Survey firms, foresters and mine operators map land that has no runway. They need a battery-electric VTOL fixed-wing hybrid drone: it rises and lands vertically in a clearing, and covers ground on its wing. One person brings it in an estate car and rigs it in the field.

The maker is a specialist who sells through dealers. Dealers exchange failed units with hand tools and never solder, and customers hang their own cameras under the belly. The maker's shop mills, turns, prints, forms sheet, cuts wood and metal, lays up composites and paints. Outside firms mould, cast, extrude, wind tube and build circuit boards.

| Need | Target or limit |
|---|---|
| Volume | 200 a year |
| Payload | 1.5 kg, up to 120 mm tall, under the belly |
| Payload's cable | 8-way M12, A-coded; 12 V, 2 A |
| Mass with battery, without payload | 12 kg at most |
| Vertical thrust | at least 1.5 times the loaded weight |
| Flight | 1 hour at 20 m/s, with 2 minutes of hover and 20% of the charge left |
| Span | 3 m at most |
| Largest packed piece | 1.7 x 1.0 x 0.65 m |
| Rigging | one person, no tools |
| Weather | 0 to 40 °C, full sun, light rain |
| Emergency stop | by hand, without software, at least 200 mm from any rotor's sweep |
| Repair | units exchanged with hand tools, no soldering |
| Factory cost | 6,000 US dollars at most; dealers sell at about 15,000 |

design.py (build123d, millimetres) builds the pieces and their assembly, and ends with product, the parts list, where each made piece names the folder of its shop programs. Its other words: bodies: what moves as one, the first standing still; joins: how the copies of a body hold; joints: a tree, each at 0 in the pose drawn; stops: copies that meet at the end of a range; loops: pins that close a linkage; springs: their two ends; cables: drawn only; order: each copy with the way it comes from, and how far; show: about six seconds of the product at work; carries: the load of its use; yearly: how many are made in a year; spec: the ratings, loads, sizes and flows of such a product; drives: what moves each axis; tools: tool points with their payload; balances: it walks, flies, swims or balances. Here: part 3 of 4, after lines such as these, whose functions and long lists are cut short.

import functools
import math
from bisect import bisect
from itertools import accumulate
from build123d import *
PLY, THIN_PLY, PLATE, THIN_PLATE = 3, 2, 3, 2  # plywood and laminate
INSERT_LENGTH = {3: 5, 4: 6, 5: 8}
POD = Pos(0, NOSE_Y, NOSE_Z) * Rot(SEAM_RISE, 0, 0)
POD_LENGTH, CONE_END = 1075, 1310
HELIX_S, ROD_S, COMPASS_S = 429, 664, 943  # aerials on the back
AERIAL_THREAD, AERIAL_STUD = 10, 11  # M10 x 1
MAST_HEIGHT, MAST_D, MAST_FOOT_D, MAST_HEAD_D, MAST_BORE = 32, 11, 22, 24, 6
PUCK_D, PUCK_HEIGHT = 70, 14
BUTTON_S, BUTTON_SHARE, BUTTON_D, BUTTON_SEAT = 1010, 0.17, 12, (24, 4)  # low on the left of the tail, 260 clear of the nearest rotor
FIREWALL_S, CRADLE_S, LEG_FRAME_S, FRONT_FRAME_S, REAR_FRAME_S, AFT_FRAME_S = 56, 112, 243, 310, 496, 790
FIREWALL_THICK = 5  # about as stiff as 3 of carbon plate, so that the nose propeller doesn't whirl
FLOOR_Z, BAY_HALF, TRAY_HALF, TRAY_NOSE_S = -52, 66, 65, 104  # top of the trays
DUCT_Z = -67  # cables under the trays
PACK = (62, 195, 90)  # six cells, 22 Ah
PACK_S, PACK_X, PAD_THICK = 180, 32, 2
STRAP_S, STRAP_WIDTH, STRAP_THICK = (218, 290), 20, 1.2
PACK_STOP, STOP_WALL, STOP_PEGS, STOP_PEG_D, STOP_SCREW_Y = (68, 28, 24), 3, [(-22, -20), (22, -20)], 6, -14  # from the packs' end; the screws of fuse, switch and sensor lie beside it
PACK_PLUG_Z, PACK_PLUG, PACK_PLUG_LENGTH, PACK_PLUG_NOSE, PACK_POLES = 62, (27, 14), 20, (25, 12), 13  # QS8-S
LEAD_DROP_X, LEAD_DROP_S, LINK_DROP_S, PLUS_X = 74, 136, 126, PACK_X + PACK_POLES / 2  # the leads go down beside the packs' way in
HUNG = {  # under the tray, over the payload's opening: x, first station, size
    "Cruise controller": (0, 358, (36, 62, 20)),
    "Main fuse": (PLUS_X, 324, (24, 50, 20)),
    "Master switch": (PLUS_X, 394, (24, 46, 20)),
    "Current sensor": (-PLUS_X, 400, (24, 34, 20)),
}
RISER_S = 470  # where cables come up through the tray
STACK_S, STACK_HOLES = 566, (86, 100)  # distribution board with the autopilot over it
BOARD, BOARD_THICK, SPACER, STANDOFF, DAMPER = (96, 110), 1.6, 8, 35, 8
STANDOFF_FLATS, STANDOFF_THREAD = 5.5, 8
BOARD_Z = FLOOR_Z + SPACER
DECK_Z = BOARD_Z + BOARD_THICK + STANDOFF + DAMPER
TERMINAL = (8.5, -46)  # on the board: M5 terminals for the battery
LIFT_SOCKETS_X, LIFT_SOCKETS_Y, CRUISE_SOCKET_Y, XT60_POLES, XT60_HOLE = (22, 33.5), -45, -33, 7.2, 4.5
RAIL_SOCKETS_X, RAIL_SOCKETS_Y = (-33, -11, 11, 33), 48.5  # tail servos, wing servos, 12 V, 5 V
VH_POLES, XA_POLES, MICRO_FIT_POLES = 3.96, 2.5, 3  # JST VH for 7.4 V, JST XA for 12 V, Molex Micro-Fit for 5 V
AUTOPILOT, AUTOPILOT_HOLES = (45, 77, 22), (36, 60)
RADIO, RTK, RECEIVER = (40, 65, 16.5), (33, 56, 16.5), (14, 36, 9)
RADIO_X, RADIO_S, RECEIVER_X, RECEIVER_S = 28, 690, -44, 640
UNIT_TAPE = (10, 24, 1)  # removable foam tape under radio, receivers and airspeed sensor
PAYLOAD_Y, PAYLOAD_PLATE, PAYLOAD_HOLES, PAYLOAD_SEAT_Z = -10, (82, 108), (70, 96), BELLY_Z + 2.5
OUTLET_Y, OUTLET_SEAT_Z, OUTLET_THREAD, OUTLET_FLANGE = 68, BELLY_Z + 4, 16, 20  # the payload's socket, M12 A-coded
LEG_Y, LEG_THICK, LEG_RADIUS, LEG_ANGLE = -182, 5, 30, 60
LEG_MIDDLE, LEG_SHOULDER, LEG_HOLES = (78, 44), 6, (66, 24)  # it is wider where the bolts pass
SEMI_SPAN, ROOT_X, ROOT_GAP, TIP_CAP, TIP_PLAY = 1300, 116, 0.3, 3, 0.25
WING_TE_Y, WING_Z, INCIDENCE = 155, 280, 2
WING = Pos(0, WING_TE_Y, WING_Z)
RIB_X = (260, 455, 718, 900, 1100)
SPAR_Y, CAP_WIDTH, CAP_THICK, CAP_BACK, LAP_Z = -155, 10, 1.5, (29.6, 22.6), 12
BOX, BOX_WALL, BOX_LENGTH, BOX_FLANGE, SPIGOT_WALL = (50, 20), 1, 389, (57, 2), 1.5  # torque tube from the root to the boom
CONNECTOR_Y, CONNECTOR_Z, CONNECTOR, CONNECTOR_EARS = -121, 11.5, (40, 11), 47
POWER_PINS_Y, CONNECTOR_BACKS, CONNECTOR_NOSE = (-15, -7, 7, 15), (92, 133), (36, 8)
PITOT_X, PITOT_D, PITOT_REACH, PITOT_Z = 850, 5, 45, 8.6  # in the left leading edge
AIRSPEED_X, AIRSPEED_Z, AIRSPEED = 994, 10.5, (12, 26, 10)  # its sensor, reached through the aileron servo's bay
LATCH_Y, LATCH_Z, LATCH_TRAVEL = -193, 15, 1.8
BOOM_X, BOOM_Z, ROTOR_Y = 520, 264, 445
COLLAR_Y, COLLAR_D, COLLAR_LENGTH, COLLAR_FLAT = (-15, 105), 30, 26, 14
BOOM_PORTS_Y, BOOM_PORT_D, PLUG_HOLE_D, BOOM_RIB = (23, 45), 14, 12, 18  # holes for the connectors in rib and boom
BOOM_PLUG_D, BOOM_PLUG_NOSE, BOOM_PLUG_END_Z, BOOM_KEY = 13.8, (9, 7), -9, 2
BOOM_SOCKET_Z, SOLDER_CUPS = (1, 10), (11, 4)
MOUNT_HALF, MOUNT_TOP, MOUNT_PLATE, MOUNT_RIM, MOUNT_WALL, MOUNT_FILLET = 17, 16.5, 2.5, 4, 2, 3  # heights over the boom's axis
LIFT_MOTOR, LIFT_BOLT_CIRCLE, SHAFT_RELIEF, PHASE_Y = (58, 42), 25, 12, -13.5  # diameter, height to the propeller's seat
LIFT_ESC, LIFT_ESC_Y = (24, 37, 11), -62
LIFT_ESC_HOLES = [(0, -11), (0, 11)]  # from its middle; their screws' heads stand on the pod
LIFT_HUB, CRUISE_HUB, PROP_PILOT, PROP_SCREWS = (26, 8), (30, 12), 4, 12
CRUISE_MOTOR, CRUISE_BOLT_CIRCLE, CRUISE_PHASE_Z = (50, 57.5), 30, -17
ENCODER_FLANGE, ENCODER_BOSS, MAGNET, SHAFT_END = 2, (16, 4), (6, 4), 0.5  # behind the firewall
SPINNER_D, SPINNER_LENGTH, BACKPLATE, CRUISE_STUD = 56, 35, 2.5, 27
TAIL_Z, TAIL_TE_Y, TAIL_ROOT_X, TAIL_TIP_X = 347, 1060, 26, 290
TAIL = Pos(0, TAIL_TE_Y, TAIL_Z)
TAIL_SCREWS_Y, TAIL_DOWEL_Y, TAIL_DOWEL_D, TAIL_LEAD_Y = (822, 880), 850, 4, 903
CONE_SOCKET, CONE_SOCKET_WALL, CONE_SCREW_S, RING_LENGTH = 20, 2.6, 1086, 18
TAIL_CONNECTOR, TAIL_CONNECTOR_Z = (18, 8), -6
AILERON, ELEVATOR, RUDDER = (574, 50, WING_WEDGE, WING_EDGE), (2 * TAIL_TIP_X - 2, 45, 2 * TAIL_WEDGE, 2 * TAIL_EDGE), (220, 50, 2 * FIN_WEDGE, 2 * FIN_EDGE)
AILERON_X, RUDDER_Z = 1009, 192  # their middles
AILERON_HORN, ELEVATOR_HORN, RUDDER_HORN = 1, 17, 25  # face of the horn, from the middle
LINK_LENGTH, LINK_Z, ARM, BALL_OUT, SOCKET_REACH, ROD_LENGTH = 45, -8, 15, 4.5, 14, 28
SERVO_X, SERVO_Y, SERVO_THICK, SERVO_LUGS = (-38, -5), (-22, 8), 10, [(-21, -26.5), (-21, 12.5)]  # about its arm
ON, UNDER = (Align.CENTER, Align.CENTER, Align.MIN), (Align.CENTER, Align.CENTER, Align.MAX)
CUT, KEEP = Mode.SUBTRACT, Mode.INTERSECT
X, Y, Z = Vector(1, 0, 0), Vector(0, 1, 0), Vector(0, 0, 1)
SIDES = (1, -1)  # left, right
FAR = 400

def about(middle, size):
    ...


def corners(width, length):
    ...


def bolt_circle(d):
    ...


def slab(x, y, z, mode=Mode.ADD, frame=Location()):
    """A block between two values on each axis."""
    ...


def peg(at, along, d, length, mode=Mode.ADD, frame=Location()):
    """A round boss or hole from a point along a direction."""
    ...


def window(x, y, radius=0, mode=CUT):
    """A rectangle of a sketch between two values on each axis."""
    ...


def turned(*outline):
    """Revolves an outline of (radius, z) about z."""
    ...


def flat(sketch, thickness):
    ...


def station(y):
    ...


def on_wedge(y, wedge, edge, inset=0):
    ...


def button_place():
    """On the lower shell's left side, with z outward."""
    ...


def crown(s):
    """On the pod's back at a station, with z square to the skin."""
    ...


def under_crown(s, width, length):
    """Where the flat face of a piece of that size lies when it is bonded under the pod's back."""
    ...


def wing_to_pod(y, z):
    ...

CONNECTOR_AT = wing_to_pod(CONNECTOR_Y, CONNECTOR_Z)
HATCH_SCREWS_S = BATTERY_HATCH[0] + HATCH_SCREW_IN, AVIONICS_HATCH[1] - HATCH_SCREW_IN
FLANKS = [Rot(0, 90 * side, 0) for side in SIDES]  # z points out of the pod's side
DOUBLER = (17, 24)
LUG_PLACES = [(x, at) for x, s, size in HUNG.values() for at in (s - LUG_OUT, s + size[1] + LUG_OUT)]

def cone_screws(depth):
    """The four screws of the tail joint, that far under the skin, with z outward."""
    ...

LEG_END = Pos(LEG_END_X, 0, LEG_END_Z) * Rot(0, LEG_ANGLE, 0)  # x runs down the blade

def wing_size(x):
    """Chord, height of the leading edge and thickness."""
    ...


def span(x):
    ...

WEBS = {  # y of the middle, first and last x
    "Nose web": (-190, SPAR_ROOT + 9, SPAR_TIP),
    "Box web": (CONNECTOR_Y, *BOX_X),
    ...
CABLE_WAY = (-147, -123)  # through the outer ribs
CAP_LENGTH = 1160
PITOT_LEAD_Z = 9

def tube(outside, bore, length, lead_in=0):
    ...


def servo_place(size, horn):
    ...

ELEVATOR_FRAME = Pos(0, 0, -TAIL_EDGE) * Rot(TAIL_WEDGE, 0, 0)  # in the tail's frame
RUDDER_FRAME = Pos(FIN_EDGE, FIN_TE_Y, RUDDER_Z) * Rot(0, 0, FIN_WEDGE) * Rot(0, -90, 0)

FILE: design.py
def make_battery_strap():
    half, top = PACK_X + PACK[0] / 2, PAD_THICK + PACK[2]
    with BuildPart() as strap:
        with BuildSketch(Plane.XZ):
            window(about(0, 2 * (half + STRAP_THICK)), (-PLY - STRAP_THICK, top + STRAP_THICK), mode=Mode.ADD)
            fillet(vertices().group_by(Axis.Y)[-1], 4 + STRAP_THICK)
            window(about(0, 2 * half), (-PLY, top - 4))
            window(about(0, 2 * half), (0, top), 4)
        extrude(amount=STRAP_WIDTH / 2, both=True)
    return strap.part


def aerial(*outline):
    with BuildPart() as whip:
        turned((0, -AERIAL_STUD), (AERIAL_THREAD / 2, -AERIAL_STUD), (AERIAL_THREAD / 2, 0), *outline)
    return whip.part


def make_helix_aerial():
    return aerial((13, 0), (13, 3), (16, 5), (16, 69), (15, 72), (12, 73.5), (0, 74))


def make_rod_aerial():
    return aerial((7, 0), (7, 2), (5, 3), (5, 20), (6.8, 22), (6.8, 85), (5, 130), (3.4, 200), (3, 228), (2, 231), (0, 232))


def make_compass_puck():
    with BuildPart() as puck:
        turned((0, 0), (PUCK_D / 2 - 14, 0), (PUCK_D / 2 - 2, 4), (PUCK_D / 2, 7), (PUCK_D / 2 - 3, 11), (PUCK_D / 2 - 12, PUCK_HEIGHT), (0, PUCK_HEIGHT))
    return puck.part


PITOT_BOX, PITOT_GRIP = 12, 9  # length of its socket, and how deep the tube goes in


def make_pitot_socket():  # origin on the spar web's front face; the hoses stay on it
    with BuildPart() as body:
        slab(about(0, 12), (-PITOT_BOX, 0), about(0.4, 9))
        peg((0, -PITOT_BOX, 0), Y, PITOT_D, PITOT_GRIP, CUT)
    return body.part


def make_pitot_tube():  # in its socket's frame; it draws out forwards
    with BuildPart() as probe:
        peg((0, PITOT_GRIP - PITOT_BOX, 0), -Y, PITOT_D, wing_size(PITOT_X)[0] + SPAR_Y + PITOT_REACH + PITOT_GRIP - PITOT_BOX)
        fillet(probe.edges().sort_by(Axis.Y)[0], 1.8)
        peg((0, 0, 0), -Y, 1.2, FAR, CUT)
    return probe.part


def make_unit_tape():  # a unit on it is pulled off by hand
    with BuildSketch() as outline:
        Rectangle(*UNIT_TAPE[:2])
    return flat(outline.sketch, UNIT_TAPE[2])


def make_arming_button():
    with BuildPart() as button:
        turned((0, -2.5), (4, -2.5), (4, -1.5), (7, -1.5), (7, 0), (BUTTON_D / 2, 0), (BUTTON_D / 2, 12), (4.5, 12), (4.5, 17), (0, 17))
    return button.part


def make_payload_socket():  # its mouth looks down
    with BuildPart() as body:
        turned((0, -3.5), (4.2, -3.5), (4.2, 5), (6, 5), (6, -4), (OUTLET_FLANGE / 2 - 0.4, -4), (OUTLET_FLANGE / 2, -3.6), (OUTLET_FLANGE / 2, 0),
               (OUTLET_THREAD / 2, 0), (OUTLET_THREAD / 2, 15), (4, 15), (4, 19), (0, 19))
    return body.part


def make_spar_cap():
    with BuildPart() as strip:
        slab((0, CAP_LENGTH), about(0, CAP_WIDTH), (0, CAP_THICK))
    return strip.part


def make_damper():
    with BuildPart() as damper:
        turned((0, -5), (1.5, -5), (1.5, 0), (4, 0), (4, 1.5), (3.3, DAMPER / 2), (4, DAMPER - 1.5), (4, DAMPER), (1.5, DAMPER), (1.5, DAMPER - 5), (0, DAMPER - 5))
    return damper.part


# ---- Standard parts
def screw(d, length, head, key):
    """head: its outline of (radius, z); key: the hexagon socket's size."""
    with BuildPart() as piece:
        turned((0, -length), (0.38 * d, -length), (d / 2, 0.12 * d - length), (d / 2, 0), *head, (0, head[-1][1]))
        with BuildSketch(Plane.XY.offset(head[-1][1])):
            RegularPolygon(key / 2, 6, major_radius=False)
        extrude(amount=-0.55 * head[-1][1], mode=CUT)
    return piece.part


def button_screw(d, length):  # ISO 7380
    return screw(d, length, [(0.95 * d, 0), (0.95 * d, 0.08 * d), (0.86 * d, 0.22 * d), (0.39 * d, 0.55 * d)], {3: 2, 4: 2.5}[d])


def cap_screw(d, length):  # ISO 4762
    radius = {3: 2.75, 4: 3.5}[d]
    return screw(d, length, [(radius, 0), (radius, 0.9 * d), (0.9 * radius, d)], {3: 2.5, 4: 3}[d])


def sunk_screw(d, length):  # ISO 10642
    with BuildPart() as piece:
        turned((0, -length), (0.38 * d, -length), (d / 2, 0.12 * d - length), (d / 2, -0.62 * d), (1.12 * d, 0), (0, 0))
        with BuildSketch():
            RegularPolygon(d / 3, 6, major_radius=False)
        extrude(amount=-0.4 * d, mode=CUT)
    return piece.part


def knurled_screw(d, length, head, collar=0):  # DIN 653, or with a collar DIN 464
    with BuildPart() as piece:
        peg((0, 0, collar), Z, *head)
        chamfer(piece.edges().filter_by(GeomType.CIRCLE), 0.12 * head[1])
        with Locations((0, 0, collar)), PolarLocations(head[0] / 2, 3 * head[0]):
            Box(0.5, 0.5, head[1], rotation=(0, 0, 45), align=ON, mode=CUT)
        peg((0, 0, 0), Z, 2 * d, collar + 1)
        peg((0, 0, 0), -Z, d, length)
        chamfer(piece.edges().sort_by(Axis.Z)[0], 0.1 * d)
    return piece.part


def tapping_screw(length):
    with BuildPart() as piece:
        turned((0, -length), (0.2, -length), (1.1, 1.8 - length), (1.1, 0), (2.1, 0), (2.1, 1.05), (1.4, 1.8), (0, 1.8))
        with Locations(Pos(0, 0, 1.8), Pos(0, 0, 1.8) * Rot(0, 0, 90)):
            Box(2.2, 0.45, 1, align=UNDER, mode=CUT)
    return piece.part


def hexagon(d, across_flats, height):
    with BuildPart() as nut:
        with BuildSketch():
            RegularPolygon(across_flats / 2, 6, major_radius=False)
            Circle(d / 2, mode=CUT)
        extrude(amount=height)
    return nut.part


def lock_nut(d, across_flats, body, height):  # ISO 10511
    with BuildPart() as nut:
        add(hexagon(d, across_flats, body))
        add(tube(0.9 * across_flats, d, height))
    return nut.part


def make_spacer():
    with BuildPart() as sleeve:
        Cylinder(3, SPACER, align=ON)
        chamfer(sleeve.edges().filter_by(GeomType.CIRCLE), 0.2)
        Cylinder(1.6, SPACER, align=ON, mode=CUT)
    return sleeve.part


def make_standoff():
    with BuildPart() as standoff:
        Cylinder(0.59 * STANDOFF_FLATS, STANDOFF, align=ON)
        chamfer(standoff.edges().filter_by(GeomType.CIRCLE), 0.08 * STANDOFF_FLATS)
        with BuildSketch():
            RegularPolygon(STANDOFF_FLATS / 2, 6, major_radius=False, rotation=30)
        extrude(amount=STANDOFF, mode=KEEP)
        peg((0, 0, 0), Z, 3, STANDOFF_THREAD, CUT)
        peg((0, 0, STANDOFF), -Z, 3, STANDOFF_THREAD, CUT)
    return standoff.part


def heat_insert(thread):
    with BuildPart() as insert:
        Cylinder(thread / 2 + 0.5, INSERT_LENGTH[thread], align=UNDER)
        Cylinder(thread / 2, INSERT_LENGTH[thread], align=UNDER, mode=CUT)
    return insert.part


def pin(d, length, align=ON):
    with BuildPart() as piece:
        Cylinder(d / 2, length, align=align)
        chamfer(piece.edges().filter_by(GeomType.CIRCLE), d / 10)
    return piece.part


# ======================================================================== Places
FLIP, STAND = Rot(180, 0, 0), Rot(90, 0, 0)


def handed(side):
    return Rot(0, 0, 90 - 90 * side)


def across(s, thickness=PLY):
    """Of a frame whose front face is at a station of the pod."""
    return POD * station(s + thickness).location


def upright(side, x, thickness=PLY):
    """Of a rib whose inner face is at x."""
    return span(x if side > 0 else -x - thickness).location


def spanwise(side, y):
    return WING * Pos(0, y, 0) * handed(side)


def web_places(name):
    return [spanwise(side, WEBS[name][0]) * station(THIN_PLY / 2).location for side in SIDES]


TRAY_TOP, TRAY_UNDER = POD * Pos(0, 0, FLOOR_Z), POD * Pos(0, 0, FLOOR_Z - PLY) * Rot(0, 180, 0)
STACK = [POD * Pos(x, STACK_S + y, 0) for x, y in corners(*STACK_HOLES)]
PACKS = [TRAY_TOP * Pos(side * PACK_X, PACK_S, PAD_THICK) for side in SIDES]
DOUBLERS = [POD * under_crown(s, *DOUBLER) * Pos(0, 0, -PLY) for s in (HELIX_S, ROD_S, COMPASS_S)]
LEGS = [Pos(0, LEG_Y, 0) * handed(side) for side in SIDES]
LEG_BOLTS = [Pos(x, LEG_Y + y, 0) for x, y in corners(*LEG_HOLES)]
PACK_STOPS = [TRAY_TOP * Pos(0, PACK_S, 0), TRAY_TOP * Pos(0, PACK_S + PACK[1], 0) * handed(-1)]
STOP_SCREW = PACK_STOPS[0] * Pos(0, STOP_SCREW_Y, 0)
UNIT_TAPES = [  # two under the radio, two under the satellite receiver, one under the control receiver, one behind the airspeed sensor
    *(TRAY_TOP * Pos(x, s + size[1] / 2, 0) for x, s, size in ((RADIO_X - 10, RADIO_S, RADIO), (RADIO_X + 10, RADIO_S, RADIO), (-RADIO_X - 10, RADIO_S, RTK),
                                                               (-RADIO_X + 10, RADIO_S, RTK), (RECEIVER_X, RECEIVER_S, RECEIVER))),
    WING * Plane((AIRSPEED_X + AIRSPEED[1] / 2, SPAR_Y + PLY / 2, AIRSPEED_Z), x_dir=Z, z_dir=Y).location,
]

HUNG_AT = {name: TRAY_UNDER * Pos(-x, s, 0) for name, (x, s, _) in HUNG.items()}
HATCH_SCREWS = [POD * crown(s) for s in HATCH_SCREWS_S]
PAYLOAD_SEATS = [Pos(x, PAYLOAD_Y + y, PAYLOAD_SEAT_Z) * FLIP for x, y in corners(*PAYLOAD_HOLES)]
BUTTON, OUTLET = POD * button_place(), Pos(0, OUTLET_Y, OUTLET_SEAT_Z)
CRUISE = POD * Pos(0, FIREWALL_S, 0) * STAND
CRUISE_SEAT = CRUISE * Pos(0, 0, CRUISE_MOTOR[1] + BACKPLATE)
LATCHES = [spanwise(side, LATCH_Y) * Pos(ROOT_X, 0, LATCH_Z) for side in SIDES]
CONNECTORS = [spanwise(side, CONNECTOR_Y) * Pos(ROOT_X, 0, CONNECTOR_Z) * Rot(0, 0, 90) for side in SIDES]  # y points inboard
COLLARS = [Pos(side * BOOM_X, y, BOOM_Z) for side in SIDES for y in COLLAR_Y]
BOOM_PORTS = [Pos(side * BOOM_X, y, WING_Z) * handed(side) for side in SIDES for y in BOOM_PORTS_Y]
ROTORS = ["left front rotor", "left rear rotor", "right front rotor", "right rear rotor"]
MOUNTS = [Pos(side * BOOM_X, end * ROTOR_Y, BOOM_Z) * handed(end) for side in SIDES for end in (-1, 1)]
MOTORS = [mount * Pos(0, 0, MOUNT_TOP) for mount in MOUNTS]
HUBS = [motor * Pos(0, 0, LIFT_MOTOR[1]) * Rot(0, 0, 90) for motor in MOTORS]
TAIL_HALVES = [TAIL, TAIL * Rot(0, 180, 0)]
TAIL_CONNECTOR_S = POD_LENGTH - RING_LENGTH + 8
TAIL_JOINT = POD * Pos(0, TAIL_CONNECTOR_S, TAIL_CONNECTOR_Z) * Rot(0, 0, 180)

SURFACES = [  # name, frame, size, horn, throw
    *((f"{name} aileron", WING * Pos(side * AILERON_X, 0, 0), AILERON, AILERON_HORN, 20) for name, side in zip(("left", "right"), SIDES)),
    ("elevator", TAIL * ELEVATOR_FRAME, ELEVATOR, ELEVATOR_HORN, 20),
    ("rudder", RUDDER_FRAME, RUDDER, RUDDER_HORN, 25),
]
HINGES = [frame * Pos(0, *on_wedge(-size[1], *size[2:])) * Rot(-size[2], 0, 0) for _, frame, size, _, _ in SURFACES]
SERVO_BAYS = [frame * servo_place(size, horn) for _, frame, size, horn, _ in SURFACES]
COVERED_BAYS = [SERVO_BAYS[k] for k in (0, 1, 3)]
SERVOS = [bay * Pos(0, 0, LINK_Z + ARM) for bay in SERVO_BAYS]
BALLS = [bay * Plane((0, y, LINK_Z), x_dir=Y * way, z_dir=X).location for bay in SERVO_BAYS for y, way in ((0, 1), (LINK_LENGTH, -1))]


# ======================================================================== Wiring
BATTERY_WIRE, CRUISE_WIRE, LIFT_WIRE, LOOM, COAX, CORE, SIGNAL, HOSE = 6.5, 3.5, 3, 3.5, 2.5, 1.1, 1.6, 2.5  # outside diameters
RED, BLACK, GREY = "red rubber", "black rubber", "grey rubber"
FOUR_CORES = RED, BLACK, "white rubber", "yellow rubber"  # plus, minus and two signals
BOARD_TOP, AUTOPILOT_Z = BOARD_Z + BOARD_THICK, DECK_Z + THIN_PLATE
PORT_Z, AUTOPILOT_S = AUTOPILOT_Z + 0.3 * AUTOPILOT[2], about(STACK_S, AUTOPILOT[1])


def rounded(vector):
    return [round(v, 3) for v in vector]


def spot(frame, *point):
    return rounded((frame * Pos(*point or (0, 0, 0))).position)


def way(frame, direction):
    return rounded((frame * Pos(direction)).position - frame.position)


def cable(d, finish, frame, *corners_):
    """A cable along straight runs, bent to three and a half diameters at each corner."""
    points = [Vector(spot(frame, *corner)) for corner in corners_]
    runs = [(b - a).normalized() for a, b in zip(points, points[1:])]
    through = [(points[0], runs[0])]
    for corner, a, b in zip(points[1:], runs, runs[1:]):
        turn, radius = math.radians(a.get_angle(b)), 3.5 * d
        reach, bulge = radius * math.tan(turn / 2), radius * (1 / math.cos(turn / 2) - 1)
        if turn < 0.3:
            reach = 3 * d * turn + 2
        through += [(corner - a * reach, a), *[(corner + (b - a).normalized() * bulge, (a + b).normalized())] * (turn > 0.8), (corner + b * reach, b)]
    through.append((points[-1], runs[-1]))
    return {"d": d, "finish": finish, "through": [["frame", rounded(p), rounded(t)] for p, t in through]}


def lead(frame, *points, colours=FOUR_CORES[:3], d=CORE):
    """Plus, minus and signal cores, bundled along straight runs."""
    points = [Vector(point) for point in points]
    runs = [(b - a).normalized() for a, b in zip(points, points[1:])]
    for k, colour in enumerate(colours):
        aside = Plane(points[0], z_dir=runs[0]).x_dir.rotate(Axis((0, 0, 0), runs[0]), 360 * k / len(colours)) * (0.6 if len(colours) < 4 else 0.75) * d
        core = [points[0] + aside]
        for corner, a, b in zip(points[1:], runs, runs[1:]):
            mitre = a + b
            core.append(corner + aside - a * (aside.dot(mitre) / a.dot(mitre)))
            aside -= mitre * (2 * aside.dot(mitre) / mitre.dot(mitre))
        yield cable(d, colour, frame, *map(tuple, core), tuple(points[-1] + aside))


def pair(*points, d=CORE):
    return lead(POD, *points, colours=(RED, BLACK), d=d)


def ends_of(name):
    """The stations of a unit that hangs under the tray."""
    _, s, size = HUNG[name]
    return s, s + size[1]


def power_cables():
    plug_s, plug_z = PACK_S - PACK_PLUG_LENGTH, FLOOR_Z + PAD_THICK + PACK_PLUG_Z
    fuse, switch, sensor, controller = map(ends_of, ("Main fuse", "Master switch", "Current sensor", "Cruise controller"))

    def from_pack(side, x, s, z):
        """Out of a plug and down beside the tray. With the plug pulled, its free end folds outboard."""
        return (side * x, plug_s, plug_z), (side * x, s, plug_z), (side * LEAD_DROP_X, s, -20), (side * LEAD_DROP_X, s, z)

    def main_lead(side, last):
        return *from_pack(side, PLUS_X, LEAD_DROP_S, DUCT_Z), (side * PLUS_X, LEAD_DROP_S + 60, DUCT_Z), (side * PLUS_X, last, DUCT_Z)

    def to_board(side, first):
        x, s = side * TERMINAL[0], STACK_S + TERMINAL[1]
        return (side * PLUS_X, first, DUCT_Z), (side * PLUS_X, RISER_S, DUCT_Z), (side * PLUS_X, RISER_S, -19), (x, s, -19), (x, s, BOARD_TOP)

    left, right = (from_pack(side, PLUS_X - PACK_POLES, LINK_DROP_S, DUCT_Z - 8) for side in SIDES)
    yield cable(BATTERY_WIRE, BLACK, POD, *left, *reversed(right))
    yield cable(BATTERY_WIRE, RED, POD, *main_lead(1, fuse[0]))
    yield cable(BATTERY_WIRE, RED, POD, (PLUS_X, fuse[1], DUCT_Z), (PLUS_X, switch[0], DUCT_Z))
    yield cable(BATTERY_WIRE, RED, POD, *to_board(1, switch[1]))
    yield cable(BATTERY_WIRE, BLACK, POD, *main_lead(-1, sensor[0]))
    yield cable(BATTERY_WIRE, BLACK, POD, *to_board(-1, sensor[1]))
    x, s = PLUS_X - 7, switch[1] + 12
    for colour, z in ((RED, DUCT_Z - 5), (BLACK, DUCT_Z - 6.5)):  # the sensor's sense lead, and the minus of the switch's gate driver
        yield cable(CORE, colour, POD, (x, switch[1], z), (x, s, z), (-x, s, z), (-x, sensor[1], z))
    for side, colour in zip(SIDES, (RED, BLACK)):
        x, s = side * XT60_POLES / 2, STACK_S + CRUISE_SOCKET_Y
        yield cable(CRUISE_WIRE, colour, POD, (x, s, BOARD_TOP), (x, s, -10), (x, RISER_S + 6, -10), (x, RISER_S + 6, DUCT_Z), (x, controller[1], DUCT_Z))
        poles = [(x, STACK_S + y, *core) for x in LIFT_SOCKETS_X for y, core in zip(about(LIFT_SOCKETS_Y, XT60_POLES), ((-11, BLACK), (-7, RED)))]
        for (x, pole_s, level, pole), y in zip(poles, POWER_PINS_Y):
            s, z = wing_to_pod(CONNECTOR_Y + y, CONNECTOR_Z)
            yield cable(LIFT_WIRE, pole, POD, *((side * x, *at) for at in ((pole_s, BOARD_TOP), (pole_s, level), (s, level), (s, z))), (side * CONNECTOR_BACKS[0], s, z))
    for x in (-4, 0, 4):
        yield cable(CRUISE_WIRE, BLACK, POD, (x, controller[0], DUCT_Z), (x, 92, DUCT_Z), (x, 74, CRUISE_PHASE_Z), (x, FIREWALL_S, CRUISE_PHASE_Z))
    for x in (-3.5, 0, 3.5):
        for mount in MOUNTS:
            yield cable(LIFT_WIRE, BLACK, mount, (x, LIFT_ESC_Y + LIFT_ESC[1], 5), (x, PHASE_Y, 5), (x, PHASE_Y, MOUNT_TOP))


def wing_cables(side):
    root, boom, axis = side * CONNECTOR_BACKS[1], side * BOOM_X, BOOM_Z - WING_Z
    for end, port, collar in zip((-1, 1), BOOM_PORTS_Y, COLLAR_Y):
        y, sleeve, controller = (at - WING_TE_Y for at in (port, collar, end * (ROTOR_Y + LIFT_ESC_Y)))
        for d, colour, pole in ((LIFT_WIRE, BLACK, -4), (LIFT_WIRE, RED, 4), (SIGNAL, GREY, 0)):
            yield cable(d, colour, WING, (root, y + pole, CONNECTOR_Z), (boom - side * math.sqrt((SOLDER_CUPS[0] / 2) ** 2 - pole ** 2), y + pole, CONNECTOR_Z))
        for d, colour, x, ahead, beside, levels in ((LIFT_WIRE, RED, -2.5, -1, -6, (-4, 5)), (LIFT_WIRE, BLACK, 2.5, -1, 6, (-4, 5)), (SIGNAL, GREY, 0, 3, 5.5, (1, 8.5))):
            start, level = (boom + x, y + end * ahead), axis + levels[0]
            yield cable(d, colour, WING, (*start, BOOM_PLUG_END_Z), (*start, level), (boom + beside, sleeve - end * 8, level), (boom + beside, sleeve + end * 30, level),
                        (boom + beside, controller, axis + levels[1]))
    x, y, z = side * AILERON_X + AILERON_HORN + SERVO_X[0] + 6, -AILERON[1] - LINK_LENGTH + SERVO_Y[0], LINK_Z + ARM + 2
    past, lane = BOOM_X + SOLDER_CUPS[0] / 2, CABLE_WAY[1] - 5
    yield from lead(WING, (root, CONNECTOR_Y + 2, CONNECTOR_Z), (side * past, CONNECTOR_Y + 2, CONNECTOR_Z), (side * (past + 30), lane, CONNECTOR_Z),
                    (side * (RIB_X[3] + 10), lane, CONNECTOR_Z), (side * (RIB_X[3] + 45), y - 18, z), (x, y - 18, z), (x, y, z))
    if side > 0:
        ports_y, hoses_y, bend_x, high = SPAR_Y + PLY / 2 + AIRSPEED[2] / 2, CONNECTOR_Y - 18, RIB_X[3] + 20, AIRSPEED_Z + 3.5
        yield from lead(WING, (root, CONNECTOR_Y - 2, CONNECTOR_Z), (past, CONNECTOR_Y - 2, CONNECTOR_Z), (past + 30, lane - 5, high), (bend_x, lane - 5, high),
                        (bend_x + 30, ports_y, high), (AIRSPEED_X, ports_y, high))
        for z in about(PITOT_LEAD_Z, HOSE + 0.3):  # total and static pressure
            yield cable(HOSE, "white rubber", WING, (PITOT_X, SPAR_Y - PLY / 2, z), (PITOT_X, hoses_y, z), (bend_x, hoses_y, z), (bend_x + 30, ports_y, z), (AIRSPEED_X, ports_y, z))


OUTLET_END = spot(POD.inverse() * OUTLET, 0, 0, 19)


def to_outlet(side, x):
    """Down through the tray to the payload's socket."""
    _, s, z = OUTLET_END
    return (side * x, s, -78), (side * 2, s, -78), (side * 2, s, z)


def rail_cables():
    s, rear = STACK_S + RAIL_SOCKETS_Y, AUTOPILOT_S[1]
    tail, wings, twelve, five = RAIL_SOCKETS_X

    def up(x, z):
        return (x, s, BOARD_TOP), (x, s, z)

    yield from pair(*up(tail, -20), (-14, s + 50, -20), (-14, COMPASS_S + 20, -12), (-5.5, COMPASS_S + 80, TAIL_CONNECTOR_Z), (-5.5, TAIL_CONNECTOR_S - 14, TAIL_CONNECTOR_Z), d=SIGNAL)
    for side in SIDES:
        pin_s, pin_z = wing_to_pod(CONNECTOR_Y + 11, CONNECTOR_Z + 3.5)
        yield from pair(*up(wings + side * VH_POLES, -24), (side * 57, s - 40, -24), (side * 57, pin_s, -24), (side * 57, pin_s, pin_z), (side * CONNECTOR_BACKS[0], pin_s, pin_z))
    yield from pair(*up(twelve - XA_POLES, -18), (50, s - 40, -18), (50, OUTLET_END[1], -18), *to_outlet(1, 50))
    yield from pair(*up(twelve + XA_POLES, -24), (twelve + XA_POLES, s + 30, -28), (RADIO_X, RADIO_S - 16, FLOOR_Z + 5), (RADIO_X, RADIO_S, FLOOR_Z + 5))
    yield from pair(*up(five, -20), (12, s + 20, -20), (12, s + 20, PORT_Z), (12, rear, PORT_Z))


def signal_cables():
    (front, rear), top, side_x = AUTOPILOT_S, AUTOPILOT_Z + AUTOPILOT[2], AUTOPILOT[0] / 2
    radio_top, port, over, controller = FLOOR_Z + UNIT_TAPE[2] + RADIO[2], 0.26 * AUTOPILOT[0], top + 8, ends_of("Cruise controller")

    def stud(s, depth=AERIAL_STUD):
        return spot(crown(s), 0, 0, -depth)

    for side in SIDES:
        s, z = CONNECTOR_AT
        yield cable(LOOM, GREY, POD, (side * 5, front, PORT_Z), (side * 5, s, PORT_Z), (side * 45, s, z), (side * CONNECTOR_BACKS[0], s, z))
    for side, cores in zip(SIDES, (FOUR_CORES[1:], FOUR_CORES)):  # the radio has a supply of its own; the satellite receiver takes its from the autopilot
        yield from lead(POD, (side * 15, rear - 10, top), (side * 15, rear - 10, over), (side * 20, RADIO_S + 15, over), (side * 20, RADIO_S + 15, radio_top), colours=cores)
    yield from lead(POD, (-15, rear - 20, top), (-15, rear - 20, over), (RECEIVER_X, RECEIVER_S + 18, over), (RECEIVER_X, RECEIVER_S + 18, FLOOR_Z + UNIT_TAPE[2] + RECEIVER[2]))
    yield cable(SIGNAL, GREY, POD, (0, front, PORT_Z), (0, RISER_S, PORT_Z), (0, RISER_S, DUCT_Z), (0, controller[1], DUCT_Z))
    encoder = FIREWALL_S + FIREWALL_THICK + ENCODER_FLANGE + ENCODER_BOSS[1]
    yield cable(SIGNAL, GREY, POD, (0, encoder, 0), (0, encoder + 12, 0), (10, 96, DUCT_Z), (10, controller[0], DUCT_Z))
    yield from lead(POD, (-side_x, 534, PORT_Z), (-46, 534, PORT_Z), (-46, RISER_S - 10, PORT_Z), (-46, RISER_S - 10, DUCT_Z), (-46, ends_of("Current sensor")[1], DUCT_Z), colours=FOUR_CORES)
    yield from lead(POD, (-side_x, 542, PORT_Z), (-50, 542, PORT_Z), (-50, OUTLET_END[1], PORT_Z), *to_outlet(-1, 50))
    button, behind = (spot(POD.inverse() * BUTTON, 0, 0, -depth) for depth in (17, 30))
    yield from pair((46, ends_of("Master switch")[1], DUCT_Z), (46, REAR_FRAME_S + 20, DUCT_Z), (10, AFT_FRAME_S - 60, -87), (10, AFT_FRAME_S + 15, -87), behind, button)
    yield cable(COAX, BLACK, POD, stud(HELIX_S), stud(HELIX_S, 33), (-RADIO_X, RADIO_S + 45, 38), (-RADIO_X, RADIO_S + 45, radio_top))
    yield cable(COAX, BLACK, POD, stud(ROD_S), stud(ROD_S, 40), (RADIO_X, RADIO_S + 45, 0), (RADIO_X, RADIO_S + 45, radio_top))
    yield cable(LOOM, GREY, POD, stud(COMPASS_S, -MAST_HEIGHT), stud(COMPASS_S, 34), (0, rear, PORT_Z))
    yield cable(LOOM, GREY, POD, (-port, rear, PORT_Z), (-port, COMPASS_S + 20, PORT_Z), (0, COMPASS_S + 80, TAIL_CONNECTOR_Z), (0, TAIL_CONNECTOR_S - 14, TAIL_CONNECTOR_Z))
    for x, servo in ((2.5, SERVOS[3]), (-2.5, SERVOS[2])):  # rudder and elevator
        start, bend = (spot(POD, x, s, TAIL_CONNECTOR_Z) for s in (TAIL_CONNECTOR_S + 10, 1200))
        end = spot(servo, SERVO_X[0] + 7, SERVO_Y[0], 0 if x > 0 else 3)
        rise = [(x, end[1] - 17, bend[2]), (x, end[1] - 17, end[2])] if x > 0 else [(0, TAIL_LEAD_Y, bend[2]), (0, TAIL_LEAD_Y, TAIL_Z + 7), (-7, TAIL_LEAD_Y + 24, TAIL_Z + 7)]
        yield from lead(Location(), start, *rise, end)


# ======================================================================== Parts list
WHITE, DARK = "white paint", "black paint"
MADE = {  # material and finish: pieces
    ("ASA", WHITE): ["Upper shell", "Battery hatch", "Avionics hatch", "Left upper skin", "Right upper skin", "Left lower skin", "Right lower skin", "Left upper tail skin", "Right upper tail skin"],
    ("ASA", DARK): ["Lower shell", "Left lower tail skin", "Right lower tail skin", "Left fin skin", "Right fin skin"],
    ("ASA", "white plastic"): ["Seam strip", "Left nose strip", "Right nose strip"],
    ("PA12", WHITE): ["Left root fairing", "Right root fairing", "Tail tip", "Servo cover"],
    ("PA12", DARK): ["Tail saddle", "Left wing tip", "Right wing tip", "Pylon", "Pod fairing", "Rudder servo cover"],
    ("PA12", "dark grey plastic"): ["Battery hatch rim", "Avionics hatch rim", "Battery hatch tongue", "Avionics hatch tongue", "Button seat", "Pack stop", "Stop anchor", "Leg saddle", "Payload frame",
                                    "Tail ring", "Cone collar", "Fin cap", "Fin nose strip", "Tail nose strip", "Boom rib", "Root spigot", "Servo frame", "Latch slider"],
    ("plywood", "plywood"): ["Nose cradle", "Leg frame", "Front wing frame", "Rear wing frame", "Aft frame", "Side plate", "Battery tray", "Avionics tray", "Aerial doubler",
                             *(f"Wing rib {k + 1}" for k in range(len(RIB_X))), "Rear rib 1", "Rear rib 2", "Spar web", "Sleeve packer", *WEBS,
                             "Tail rib", "Tail web", "Fin spar", "Fin post", "Fin foot", "Fin wedge"],
    ("phenolic laminate", "black plastic"): ["Firewall", "Root rib", "Control horn", "Payload plate", "Autopilot deck"],
    ("cedar", WHITE): ["Aileron", "Elevator"],
    ("cedar", DARK): ["Rudder"],
    ("aluminium 6061-T6", "black anodised"): ["Boom", "Boom collar", "Motor mount", "Propeller washer", "Compass mast"],
    ("aluminium 6061-T6", "aluminium"): ["Cross sleeve"],
    ("aluminium 7075-T6", "black anodised"): ["Thumb screw"],
    ("aluminium 7075-T6", "light grey paint"): ["Leg"],
    ("PA12", "light grey plastic"): ["Foot"],
    ("stainless steel 303", "stainless steel"): ["Latch pin"],
    ("stainless steel 304", "stainless steel"): ["Latch plate", "Latch spring"],
    ("fabric", "white fabric"): ["Aileron hinge", "Elevator hinge"],
    ("fabric", "black fabric"): ["Rudder hinge"],
    ("rubber", "black rubber"): ["Foot pad", "Leg pad", "Skid"],
    ("foam", "black foam"): ["Battery pad", "Pack divider"],
    ("FR4", "green plastic"): ["Distribution board"],
}
SAME_SHAPE = {"Left upper tail skin": "tail_skin_a", "Right lower tail skin": "tail_skin_a", "Right upper tail skin": "tail_skin_b", "Left lower tail skin": "tail_skin_b",
              "Rudder servo cover": "servo_cover"}
STANDARD = {
    "ISO7380 M3x6": ["Deck screw", "Autopilot screw", "Payload screw", "Controller screw"],
    "ISO7380 M3x8": ["Cone screw"],
    "ISO7380 M3x20": ["Board screw"],
    "ISO7380 M3x35": ["Cross bolt"],
    "ISO7380 M4x10": ["Lift motor screw"],
    "ISO7380 M4x12": ["Cruise motor screw"],
    "ISO7380 M4x20": ["Tailplane screw"],
    "ISO7380 M4x25": ["Leg screw"],
    "ISO10642 M3x10": ["Lug screw"],
    "ISO4762 M3x16": ["Propeller screw"],
    "ISO4762 M4x12": ["Spinner screw"],
    "TAPPING 2.2x6.5": ["Socket screw", "Servo screw", "Cover screw"],
    "TAPPING 2.2x9.5": ["Fairing screw"],
    "INSERT M3x5": ["Payload insert", "Hatch insert", "Cone insert"],
    "INSERT M4x6": ["Stop insert", "Tailplane insert"],
    "INSERT M5x8": ["Boom insert"],
    "ISO4032 M2": ["Pushrod nut"],
    "ISO10511 M2": ["Ball nut"],
    "ISO4032 M3": ["Cross bolt nut"],
    "ISO10511 M3": ["Lug nut"],
    "ISO10511 M4": ["Latch pin nut", "Leg nut"],
    "ISO7040 M8": ["Propeller nut"],
    "DIN137 M5": ["Thumb washer"],
    "ISO7089 M8": ["Propeller nut washer"],
    "ISO4035 M10x1": ["Aerial nut"],
    "ISO4035 M12x1": ["Button nut"],
    "ISO2338 2x14": ["Latch stop"],
    "ISO2338 4x12": ["Tailplane dowel"],
    "MAGNET 6x4": ["Encoder magnet"],  # magnetised across its diameter
    f"ROD M2x{ROD_LENGTH}": ["Pushrod"],
}
PITCH = {2: 0.4, 3: 0.5, 4: 0.7, 8: 1.25, 10: 1, 12: 1, 16: 1.5}
CARBON, ANODISED, CASED = ("carbon fibre", "#202022 plastic"), ("aluminium", "#1c1c1e anodised"), ("ABS", "black plastic")


def threads(d, first, last, places=((0, 0),), male=False):
    return [{"male": male, "d": d, "pitch": PITCH[d], "from": [x, y, first], "to": [x, y, last]} for x, y in places]


def bought(name, grams, look, *tapped):
    return {"bought": name, "grams": grams, "material": look[0], "finish": look[1], **({"threads": sum(tapped, [])} if tapped else {})}


LIFT_UNIT = "brushless outrunner motor 5020, 160 rpm/V, 44 V 1300 W"
CRUISE_UNIT = "brushless outrunner motor 4130, 160 rpm/V, 44 V 1600 W"
SERVO_UNIT = "digital wing servo 10 mm, 7.4 V, 0.9 N m, 0.1 s per 60 degrees, metal gears, with arm and plug-in lead"
BOOM_UNIT = "keyed blind-mate connector pair 14 mm, 2 x 30 A and 2 signal contacts, with solder cups"
OUTLET_UNIT = "sealed M12 panel socket, 8 ways, A-coded, 30 V 2 A, M16 x 1.5 with nut"
PITOT_UNIT = "plug-in pitot-static tube 5 mm, with O-ring socket and two hose fittings"
STAINLESS, SPONGE = ("stainless steel 303", "stainless steel"), ("foam", "black foam")
AERIAL_THREADS = threads(AERIAL_THREAD, 0, -AERIAL_STUD, male=True)
BOUGHT = {
    "Lift motor base": bought(LIFT_UNIT, 30, ANODISED, threads(4, 0, 7, bolt_circle(LIFT_BOLT_CIRCLE))),
    "Lift motor stator": bought(LIFT_UNIT, 125, ("copper", "copper")),
    "Lift motor bearing": bought(LIFT_UNIT, 4, ("steel", "steel")),
    "Lift motor bell": bought(LIFT_UNIT, 87, ANODISED, threads(3, LIFT_MOTOR[1], LIFT_MOTOR[1] - 7, [(x, 0) for x in about(0, PROP_SCREWS)])),
    "Lift motor washer": bought("wedge-locking washer pair M4, 7.6 x 4.4 x 1.8", 0.4, ("steel", "steel")),
    "Cruise motor base": bought(CRUISE_UNIT, 40, ANODISED, threads(4, 0, 7, bolt_circle(CRUISE_BOLT_CIRCLE))),
    "Cruise motor stator": bought(CRUISE_UNIT, 205, ("copper", "copper")),
    "Cruise motor bearing": bought(CRUISE_UNIT, 4, ("steel", "steel")),
    "Cruise motor bell": bought(CRUISE_UNIT, 147, ANODISED, threads(8, CRUISE_MOTOR[1], CRUISE_MOTOR[1] + CRUISE_STUD, male=True),
                                threads(4, CRUISE_MOTOR[1] + CRUISE_STUD, CRUISE_MOTOR[1] + CRUISE_STUD - 10)),
    "Lift controller": bought("brushless motor controller 12S 50 A with tapped heat plate and current limit", 28, ANODISED,
                              threads(3, 0, 6, [(x, LIFT_ESC[1] / 2 + y) for x, y in LIFT_ESC_HOLES])),
    "Cruise controller": bought("brushless motor controller 12S 80 A with current limit, encoder input and propeller parking", 88, ANODISED),
    "Cruise encoder": bought("absolute magnetic shaft encoder 5 V, 12 bit, on a cross for a 30 mm bolt circle", 6, ANODISED),
    "Anticlockwise propeller": bought("carbon propeller 19 x 6.5, anticlockwise", 36, CARBON),
    "Clockwise propeller": bought("carbon propeller 19 x 6.5, clockwise", 36, CARBON),
    "Cruise propeller": bought("carbon propeller 19 x 10", 52, ("carbon fibre", "#3c3c3e plastic")),
    "Spinner": bought("spinner cone 56 mm", 12, ANODISED),
    "Spinner backplate": bought("spinner backplate 56 mm, 8 bore", 14, ("aluminium", "aluminium")),
    "Servo case": bought(SERVO_UNIT, 26, ANODISED),
    "Servo arm": bought(SERVO_UNIT, 2, ("aluminium", "aluminium")),
    "Link ball": bought("ball link M2", 0.6, ("steel", "steel"), threads(2, 0, -5, male=True)),
    "Link socket": bought("ball link M2", 0.3, ("PA6", "black plastic"), [{"male": False, "d": 2, "pitch": PITCH[2], "from": [SOCKET_REACH, 0, 0], "to": [5, 0, 0]}]),
    "Battery pack": bought("lithium polymer battery pack 6S 22.2 V 22 Ah with protection board, thermistor and QS8 socket", 2450, ("ABS", "#2a3550 plastic")),
    "Battery plug": bought("QS8-S anti-spark plug 110 A, 300 A briefly", 18, ("PA6", "black plastic")),
    "Stop screw": bought("knurled thumb screw M4 x 12, with collar, head 16 x 9.5", 8.7, STAINLESS, threads(4, 0, -12, male=True)),
    "Hatch screw": bought("knurled thumb screw M3 x 10, low, head 12 x 2.5", 2.7, STAINLESS, threads(3, 0, -10, male=True)),
    "Hatch washer": bought("EPDM retaining washer 2.8 x 8 x 1.5", 0.1, ("rubber EPDM", "black rubber")),
    "Battery hatch seal": bought("self-adhesive soft EPDM sponge tape 4 x 2, 820 long", 1, SPONGE),
    "Avionics hatch seal": bought("self-adhesive soft EPDM sponge tape 4 x 2, 580 long", 0.7, SPONGE),
    "Battery strap": {**bought("hook and loop battery strap 20 x 500", 9, ("webbing", "black fabric")), "flexible": True},
    "Main fuse": bought("MIDI fuse 100 A 58 V in a covered holder", 32, CASED),
    "Master switch": bought("solid-state battery switch 60 V 150 A, with pre-charge and a button input", 55, ANODISED),
    "Current sensor": bought("Hall current and voltage sensor 60 V 200 A, with a fused sense lead", 30, CASED),
    "Autopilot": bought("flight controller with gyroscopes and barometer, 5 V", 75, ("aluminium", "orange plastic"),
                        threads(3, 0, 6, [(x, AUTOPILOT[1] / 2 + y) for x, y in corners(*AUTOPILOT_HOLES)])),
    "Radio": bought("telemetry radio 900 MHz, 12 V 3 W", 45, ANODISED),
    "Satellite receiver": bought("RTK satellite receiver 5 V", 32, CASED),
    "Control receiver": bought("radio control receiver 5 V", 6, CASED),
    "Unit tape": bought("removable foam mounting tape 10 x 24 x 1", 0.1, SPONGE),
    "Pitot tube": bought(PITOT_UNIT, 6, ("aluminium", "aluminium")),
    "Pitot socket": bought(PITOT_UNIT, 4, CASED),
    "Airspeed sensor": bought("differential pressure sensor 5 V, 7 kPa", 4, CASED),
    "Arming button": bought("sealed latching push button M12, 12 V 1 A", 6, CASED, threads(BUTTON_D, 0, 12, male=True)),
    "Payload socket": bought(OUTLET_UNIT, 21, ("brass", "nickel"), threads(OUTLET_THREAD, 0, 15, male=True)),
    "Payload socket nut": bought(OUTLET_UNIT, 2.8, ("brass", "nickel"), threads(OUTLET_THREAD, 0, 3)),
    "Helix aerial": bought("helix satellite antenna, M10 bulkhead", 30, CASED, AERIAL_THREADS),
    "Rod aerial": bought("dipole antenna 900 MHz, M10 bulkhead", 28, CASED, AERIAL_THREADS),
    "Compass puck": bought("satellite receiver and compass puck 5 V", 36, CASED),
    "Root socket": bought("blind-mate panel socket, 4 x 30 A and 12 x 3 A", 14, CASED),
    "Root plug": bought("blind-mate plug, 4 x 30 A and 12 x 3 A", 12, CASED),
    "Boom socket": bought(BOOM_UNIT, 5, CASED),
    "Boom plug": bought(BOOM_UNIT, 6, CASED),
    "Tail socket": bought("keyed 6-way connector pair, 5 A", 3, ("PA6", "green plastic")),
    "Tail plug": bought("keyed 6-way connector pair, 5 A", 3, ("PA6", "green plastic")),
    "Main joiner": bought("carbon wing joiner tube, ground to 19.9 -0.05, bore 17, 900 long", 118, CARBON),
    "Rear joiner": bought("carbon wing joiner tube, ground to 9.9 -0.05, bore 8, 510 long", 22, CARBON),
    "Main sleeve": bought("carbon joiner sleeve, wound on a mandrel to bore 20 +0.05, outside 22, 345 long", 35, CARBON),
    "Rear sleeve": bought("carbon joiner sleeve, wound on a mandrel to bore 10 +0.05, outside 12, 150 long", 8, CARBON),
    "Torque box": bought(f"carbon box tube 50 x 20 x 1, braided at 45 degrees, {BOX_LENGTH} long", 80, CARBON),
    "Tail spar": bought("carbon tube 8 x 6 x 320", 11, CARBON),
    "Spar cap": bought(f"carbon strip 10 x 1.5 x {CAP_LENGTH}", 27, CARBON),
    "Spacer": bought("round spacer M3 x 8, bore 3.2, outside 6, nylon", 0.185, ("pa6", "natural white nylon")),
    "Standoff": bought("hexagon standoff M3 x 35, female-female, 5.5 across flats, brass", 7, ("brass", "brass"), threads(3, 0, STANDOFF_THREAD), threads(3, STANDOFF, STANDOFF - STANDOFF_THREAD)),
    "Damper": bought("silicone vibration mount M3, 8 x 8, male-female", 1.2, ("silicone", "blue rubber"), threads(3, 0, -5, male=True), threads(3, DAMPER, DAMPER - 5)),
}


# ======================================================================== Joins and order of assembly
def copies(name, count, lot=0):
    """The copies of a piece in one lot of that count."""
    return [f"{name}-{lot * count + k + 1}" for k in range(count)]


def one(name, lot=0):
    return f"{name}-{lot + 1}"


def joined(how, base, *others):
    return [[other, base, how] for other in others]


def put(names, direction=None, travel=30, frame=Location(), **words):
    step = {"put": [names] if isinstance(names, str) else names, **words}
    return step if direction is None else {**step, "from": way(frame, direction), "travel": travel}


def group(name, *steps_):
    return {"group": name, "steps": list(steps_)}


HANDS = ("Left", "Right")
FRAMES = ["Nose cradle-1", "Leg frame-1", "Front wing frame-1", "Rear wing frame-1", "Aft frame-1"]


def ribs(k):
    return [one(f"Wing rib {n + 1}", k) for n in range(len(RIB_X))] + [one("Root rib", k), one("Boom rib", k)]


def motor(kind, k=0):
    return [one(f"{kind} motor {part}", k) for part in ("base", "stator", "bell")] + copies(f"{kind} motor bearing", 2, k)


BAYS = ("Battery", "Avionics")


def pod_joins():
    yield from joined("glue", "Lower shell-1", "Upper shell-1", "Firewall-1", *FRAMES, "Leg saddle-1", "Payload frame-1", "Tail ring-1", "Button seat-1", *copies("Seam strip", 2))
    yield from joined("glue", "Upper shell-1", "Firewall-1", *FRAMES[2:], "Tail ring-1", "Battery hatch rim-1", "Avionics hatch rim-1", *copies("Aerial doubler", 3),
                      "Left root fairing-1", "Right root fairing-1", *copies("Seam strip", 2))
    yield from joined("glue", "Battery tray-1", *FRAMES[:4], "Battery pad-1", "Pack stop-2", "Stop anchor-1")
    yield from joined("glue", "Avionics tray-1", *FRAMES[3:], *copies("Unit tape", 5), *copies("Board screw", 4))
    taped = ["Radio-1"] * 2 + ["Satellite receiver-1"] * 2 + ["Control receiver-1"]
    yield from ([name, tape, "glue"] for name, tape in zip(taped, copies("Unit tape", 5)))
    yield from ([nut, doubler, "glue"] for nut, doubler in zip(copies("Aerial nut", 3), copies("Aerial doubler", 3)))
    yield from joined("glue", "Leg saddle-1", "Leg frame-1", *copies("Leg nut", 4))
    yield from joined("glue", "Leg-1", *copies("Leg pad", 2), *copies("Foot", 2))
    yield from joined("press", "Payload frame-1", *copies("Payload insert", 4))
    yield from joined("press", "Tail ring-1", *copies("Cone insert", 4))
    yield from (["Tail socket-1", "Tail ring-1", "glue"], ["Compass puck-1", "Compass mast-1", "glue"], ["Pack divider-1", "Battery pack-1", "glue"],
                ["Stop insert-1", "Stop anchor-1", "press"], ["Encoder magnet-1", "Cruise motor bell-1", "glue"])
    for k, bay in enumerate(BAYS):
        yield from joined("glue", one("Side plate", k), *FRAMES[2:4], "Main joiner-1", "Rear joiner-1")
        yield from joined("glue", f"{HANDS[k]} root fairing-1", "Main joiner-1", "Rear joiner-1")
        yield from joined("tie", one("Battery strap", k), *copies("Battery pack", 2), "Battery tray-1")
        yield from joined("glue", f"{bay} hatch-1", f"{bay} hatch tongue-1", one("Hatch washer", k))
        yield from ([f"{bay} hatch seal-1", f"{bay} hatch rim-1", "glue"], [one("Hatch insert", k), f"{bay} hatch rim-1", "press"], [one("Battery plug", k), one("Battery pack", k), "press"],
                    [one("Latch stop", k), f"{HANDS[k]} root fairing-1", "glue"], [one("Latch plate", k), one("Latch slider", k), "glue"], [one("Foot pad", k), one("Foot", k), "glue"])


def wing_joins(k):
    lower, upper, tip, strip = (f"{HANDS[k]} {piece}-1" for piece in ("lower skin", "upper skin", "wing tip", "nose strip"))
    caps, rear_ribs, webs = copies("Spar cap", 2, k), [one(f"Rear rib {n}", k) for n in (1, 2)], [one(name, k) for name in WEBS]
    on_box = [one("Box web", k), one("Inner middle web", k)]  # bonded to its top and its rear wall
    standing = [web for web in webs if web not in on_box]
    yield from joined("glue", lower, upper, tip, strip, *ribs(k), *rear_ribs, caps[0], one("Torque box", k), one("Servo frame", k), one("Pylon", k), *standing)
    yield from joined("glue", upper, tip, strip, *ribs(k), *rear_ribs, caps[1], one("Aileron hinge", k), *webs)
    yield from joined("glue", one("Spar web", k), *caps, *ribs(k), *copies("Sleeve packer", 2, k), *["Pitot socket-1", "Unit tape-6"] * (k == 0))
    yield from joined("glue", one("Torque box", k), one("Root spigot", k), one("Boom rib", k), *on_box, *ribs(k)[:2])
    yield from joined("glue", one("Inner web", k), *rear_ribs, one("Root rib", k), one("Boom rib", k))
    yield from joined("glue", one("Root rib", k), one("Main sleeve", k), one("Rear sleeve", k), one("Root plug", k), one("Root spigot", k))
    yield from joined("glue", one("Rear web", k), *ribs(k)[2:5], tip)
    yield from joined("glue", one("Main sleeve", k), *ribs(k)[:2], *copies("Sleeve packer", 2, k))
    yield from joined("glue", one("Rear sleeve", k), rear_ribs[0])
    yield from joined("glue", one("Aileron", k), one("Aileron hinge", k), one("Control horn", k))
    yield from joined("press", one("Boom rib", k), *copies("Boom insert", 2, k))
    yield from joined("glue", one("Boom", k), *(copy for name in ("Boom collar", "Cross sleeve", "Motor mount", "Boom plug") for copy in copies(name, 2, k)))
    yield from joined("glue", one("Boom rib", k), *copies("Boom socket", 2, k))
    yield from [["Pitot tube-1", "Pitot socket-1", "press"], ["Airspeed sensor-1", "Unit tape-6", "glue"]] * (k == 0)


FIN_FRAMES = ["Cone collar-1", "Fin cap-1", "Fin nose strip-1", "Fin spar-1", "Fin post-1", "Fin foot-1", "Fin wedge-1", "Fin wedge-2"]
TAIL_SKINS = [(f"{hand} lower tail skin-1", f"{hand} upper tail skin-1") for hand in HANDS]


def tail_joins():
    for k, skins in enumerate(TAIL_SKINS):
        for skin in skins:
            yield from joined("glue", skin, "Tail saddle-1", one("Tail rib", k), one("Tail web", k), one("Tail nose strip", k), one("Tail tip", k))
        yield from ([*skins, "glue"], ["Elevator hinge-1", skins[1], "glue"], ["Tail spar-1", one("Tail rib", k), "glue"])
    yield from joined("glue", "Tail saddle-1", "Tail spar-1")
    yield from joined("glue", "Elevator-1", "Elevator hinge-1", "Control horn-3")
    yield from joined("glue", "Rudder-1", "Rudder hinge-1", "Control horn-4")
    for hand in HANDS:
        yield from joined("glue", f"{hand} fin skin-1", *FIN_FRAMES)
    yield from (["Left fin skin-1", "Right fin skin-1", "glue"], ["Servo frame-3", "Left fin skin-1", "glue"], ["Rudder hinge-1", "Right fin skin-1", "glue"], ["Skid-1", "Fin foot-1", "glue"])
    yield from joined("press", "Fin cap-1", *copies("Tailplane insert", 2))
    yield from joined("glue", "Fin cap-1", "Tailplane dowel-1")


def surface_steps(k, surface, strip):
    """Hinges a control surface, and fits and links its servo."""
    name, bay = SURFACES[k][0], SERVO_BAYS[k]
    ends = [[one("Link socket", 2 * k + n), one("Link ball", 2 * k + n)] for n in range(2)]
    yield from (put(surface, Y, 60, bay), put(strip, Z, 20, HINGES[k]), put(one("Control horn", k), -Z, 20, bay))
    yield from (put([one("Servo case", k), one("Servo arm", k)], -Z, 30, bay), put(copies("Servo screw", 2, k), -Z, 20, bay))
    yield group(f"{name} link", put(one("Pushrod", k)), *(put(piece, Y * end, 20, bay) for n, end in enumerate((-1, 1)) for piece in (one("Pushrod nut", 2 * k + n), ends[n])))
    yield from (put(f"@{name} link", path=[way(bay, X * 8), way(bay, Z * -30)]), put(copies("Ball nut", 2, k), path=[way(bay, X * -5), way(bay, Z * -30)]))
    if bay in COVERED_BAYS:
        n = COVERED_BAYS.index(bay)
        yield from (put((*copies("Servo cover", 2), "Rudder servo cover-1")[n], -Z, 30, bay), put(copies("Cover screw", 4, n), -Z, 20, bay))

def pod_steps():
    yield from (put("Lower shell-1"), put("Button seat-1", -Z, 25, BUTTON), put("Arming button-1", Z, 25, BUTTON), put("Button nut-1", -Z, 25, BUTTON))
    yield group("leg saddle", put("Leg saddle-1"), put(copies("Leg nut", 4), Z))
    yield group("payload frame", put("Payload frame-1"), put(copies("Payload insert", 4), -Z), put("Payload socket-1", -Z), put("Payload socket nut-1", Z))
    yield group("nose", put("Firewall-1"), put(motor("Cruise"), Z, 30, CRUISE),
                *(put(names, -Z, 30, CRUISE) for names in ("Encoder magnet-1", "Cruise encoder-1", copies("Cruise motor screw", 4))))
    yield group("stop anchor", put("Stop anchor-1"), put("Stop insert-1", Z, 20, POD))
    yield group("tail ring", put("Tail ring-1"), *(put(one("Cone insert", k), Z, 15, POD * place) for k, place in enumerate(cone_screws(0))),
                put(["Tail socket-1", "Tail plug-1"], Y, 70, POD))
    yield group("chassis", put("Front wing frame-1"), put(copies("Side plate", 2), Y, 20, POD), put("Rear wing frame-1", Y, 20, POD), put("Battery tray-1", -Y, 420, POD),
                put("Avionics tray-1", Y, 20, POD), put("Aft frame-1", Y, 20, POD), put(FRAMES[:2] + copies("Board screw", 4), -Z, 30, POD),
                put("Battery pad-1", path=[way(POD, Z * 5), way(POD, Y * -70), way(POD, Z * 150)]), put(copies("Lug screw", len(LUG_PLACES)), Z, 30, POD),
                put([*map(one, HUNG)], -Z, 40, POD), put(copies("Lug nut", len(LUG_PLACES)), -Z, 40, POD), put("@stop anchor", -Z, 30, POD), put("Pack stop-2", Z, 30, POD),
                *(put(one("Seam strip", k), Z, 30, POD * place) for k, place in enumerate(FLANKS)))
    yield from (put(name, Z, 220, POD) for name in ("@leg saddle", "@payload frame", "@tail ring", "@nose", "@chassis"))
    aerials = [(put(one("Aerial doubler", k), -Z, 90, place), put(name, Z, 30, place), put(one("Aerial nut", k), -Z, 90, place))
               for k, (name, place) in enumerate(zip(("Helix aerial-1", "Rod aerial-1", "Compass mast-1"), DOUBLERS))]
    yield group("back", put("Upper shell-1"), put([f"{bay} hatch rim-1" for bay in BAYS], -Z, 90, POD), *(put(one("Hatch insert", k), Z, 20, place) for k, place in enumerate(HATCH_SCREWS)),
                put([f"{bay} hatch seal-1" for bay in BAYS], Z, 60, POD), *sum(aerials, ()), put("Compass puck-1", Z, 20, DOUBLERS[2]))
    yield put("@back", Z, 150, POD)
    for k, (hand, side) in enumerate(zip(HANDS, SIDES)):
        yield group(f"{hand} slider", put(one("Latch slider", k)), put(one("Latch plate", k), X * side, 10))
        yield group(f"{hand} root", put(f"{hand} root fairing-1"), put(one("Latch spring", k), -Z, 40), put(f"@{hand} slider", -Z, 40), put(one("Latch stop", k), X * side),
                    put(one("Root socket", k), X * side, 40), put(copies("Socket screw", 2, k), X * side))
        yield put(f"@{hand} root", X * side, 50)
    yield group("legs", put("Leg-1"), *(put(one("Foot", k), X, 20, leg * LEG_END) for k, leg in enumerate(LEGS)), put(copies("Foot pad", 2), -Z), put(copies("Leg pad", 2), Z))
    yield from (put("@legs", -Z), put(copies("Leg screw", 4), -Z))
    yield put(["Main joiner-1", "Rear joiner-1"], X, 600)


def equipment_steps():
    """The avionics go into the closed pod through its hatch, and are plugged in from above."""
    for name, tapes, s in (("Radio", copies("Unit tape", 2), RADIO_S), ("Satellite receiver", copies("Unit tape", 2, 1), RADIO_S), ("Control receiver", ["Unit tape-5"], RECEIVER_S)):
        yield group(name.lower(), put(one(name)), put(tapes, -Z, 30, POD))
        yield put(f"@{name.lower()}", path=[way(POD, move) for move in (Z * 40, Y * (AUTOPILOT_S[0] - s), Z * 110)])
    yield group("autopilot", put("Autopilot deck-1"), put("Autopilot-1", Z, 30, POD), put(copies("Autopilot screw", 4), -Z, 20, POD))
    yield from (put(names, Z, 150, POD) for names in (copies("Spacer", 4), "Distribution board-1", copies("Standoff", 4), copies("Damper", 4), "@autopilot", copies("Deck screw", 4)))
    yield from (put("Payload plate-1", -Z), put(copies("Payload screw", 4), -Z))


def wing_steps(k):
    hand, out = HANDS[k], X * SIDES[k]
    for n in (2 * k, 2 * k + 1):
        yield group(ROTORS[n], put(one("Motor mount", n)), put(one("Lift controller", n), -Z, 40), put(copies("Controller screw", 2, n), Z), put(motor("Lift", n), Z),
                    put(copies("Lift motor washer", 4, n), -Z), put(copies("Lift motor screw", 4, n), -Z), put(one("Pod fairing", n), -Z, 40), put(copies("Fairing screw", 3, n), Z))
    yield group(f"{hand} boom", put(one("Boom", k)), put(copies("Cross sleeve", 2, k) + copies("Boom plug", 2, k), Z),
                *(put(name, Y * end, 420) for name, end in zip(copies("Boom collar", 2, k), (-1, 1))),
                *(put(f"@{ROTORS[2 * k + n]}", Y * end, 50) for n, end in enumerate((-1, 1))), put(copies("Cross bolt", 4, k), Z, 50), put(copies("Cross bolt nut", 4, k), -Z))
    yield group(f"{hand} boom rib", put(one("Boom rib", k)), put(copies("Boom insert", 2, k) + copies("Boom socket", 2, k), -Z))
    yield group(f"{hand} box", put(one("Root rib", k)), put(one("Latch pin", k), -out), put([one("Latch pin nut", k), one("Root plug", k)], out),
                *(put(name, out) for name in (one("Root spigot", k), one("Torque box", k), f"@{hand} boom rib")))
    yield from [group("airspeed sensor", put("Airspeed sensor-1"), put("Unit tape-6", -Y))] * (k == 0)
    caps = copies("Spar cap", 2, k)
    yield group(f"{hand} wing", put(f"{hand} lower skin-1"), put([caps[0], one("Servo frame", k), f"{hand} nose strip-1"], Z), put(f"@{hand} box", Z, 40),
                put([*ribs(k)[:len(RIB_X)], *(one(f"Rear rib {n}", k) for n in (1, 2))], Z, 40),
                put([one(name, k) for name in ("Spar web", *WEBS)], Z, 40), put(copies("Sleeve packer", 2, k) + ["Pitot socket-1"] * (k == 0), Z), put([one("Main sleeve", k), one("Rear sleeve", k)], -out, 375),
                put(caps[1], Z), put(f"{hand} upper skin-1", Z, 40), put(f"{hand} wing tip-1", out),
                *[put("@airspeed sensor", path=[[0, 40, 0], [-12, 0, 0], [0, 0, -40]]), put("Pitot tube-1", -Y, 90)] * (k == 0), *surface_steps(k, one("Aileron", k), one("Aileron hinge", k)),
                put(one("Pylon", k), -Z), put(f"@{hand} boom", -Z, 80), put(copies("Thumb washer", 2, k), -Z), put(copies("Thumb screw", 2, k), -Z, 50))
    yield put(f"@{hand} wing", out, 360, aside={one(name, k): [0, 0, LATCH_TRAVEL] for name in ("Latch slider", "Latch plate")})


def tail_steps():
    lower, upper = map(list, zip(*TAIL_SKINS))
    yield group("tailplane", put("Tail saddle-1"), put("Tail spar-1", X, 220), *(put(one("Tail rib", k), X * side) for k, side in enumerate(SIDES)), put(lower, -Z),
                put(copies("Tail web", 2) + copies("Tail nose strip", 2), Z), put(upper, Z), *(put(one("Tail tip", k), X * side) for k, side in enumerate(SIDES)),
                *surface_steps(2, "Elevator-1", "Elevator hinge-1"))
    yield group("fin", put("Left fin skin-1"), *(put(name, -X, 80) for name in ("Servo frame-3", *FIN_FRAMES, "Right fin skin-1")),
                put([*copies("Tailplane insert", 2), "Tailplane dowel-1"], Z), put("Skid-1", -Z), *surface_steps(3, "Rudder-1", "Rudder hinge-1"))
    yield put("@fin", Y, 60, POD)
    yield from (put(one("Cone screw", k), Z, 15, POD * place) for k, place in enumerate(cone_screws(0)))
    yield from (put("@tailplane", Z, 40), put(copies("Tailplane screw", 2), Z))
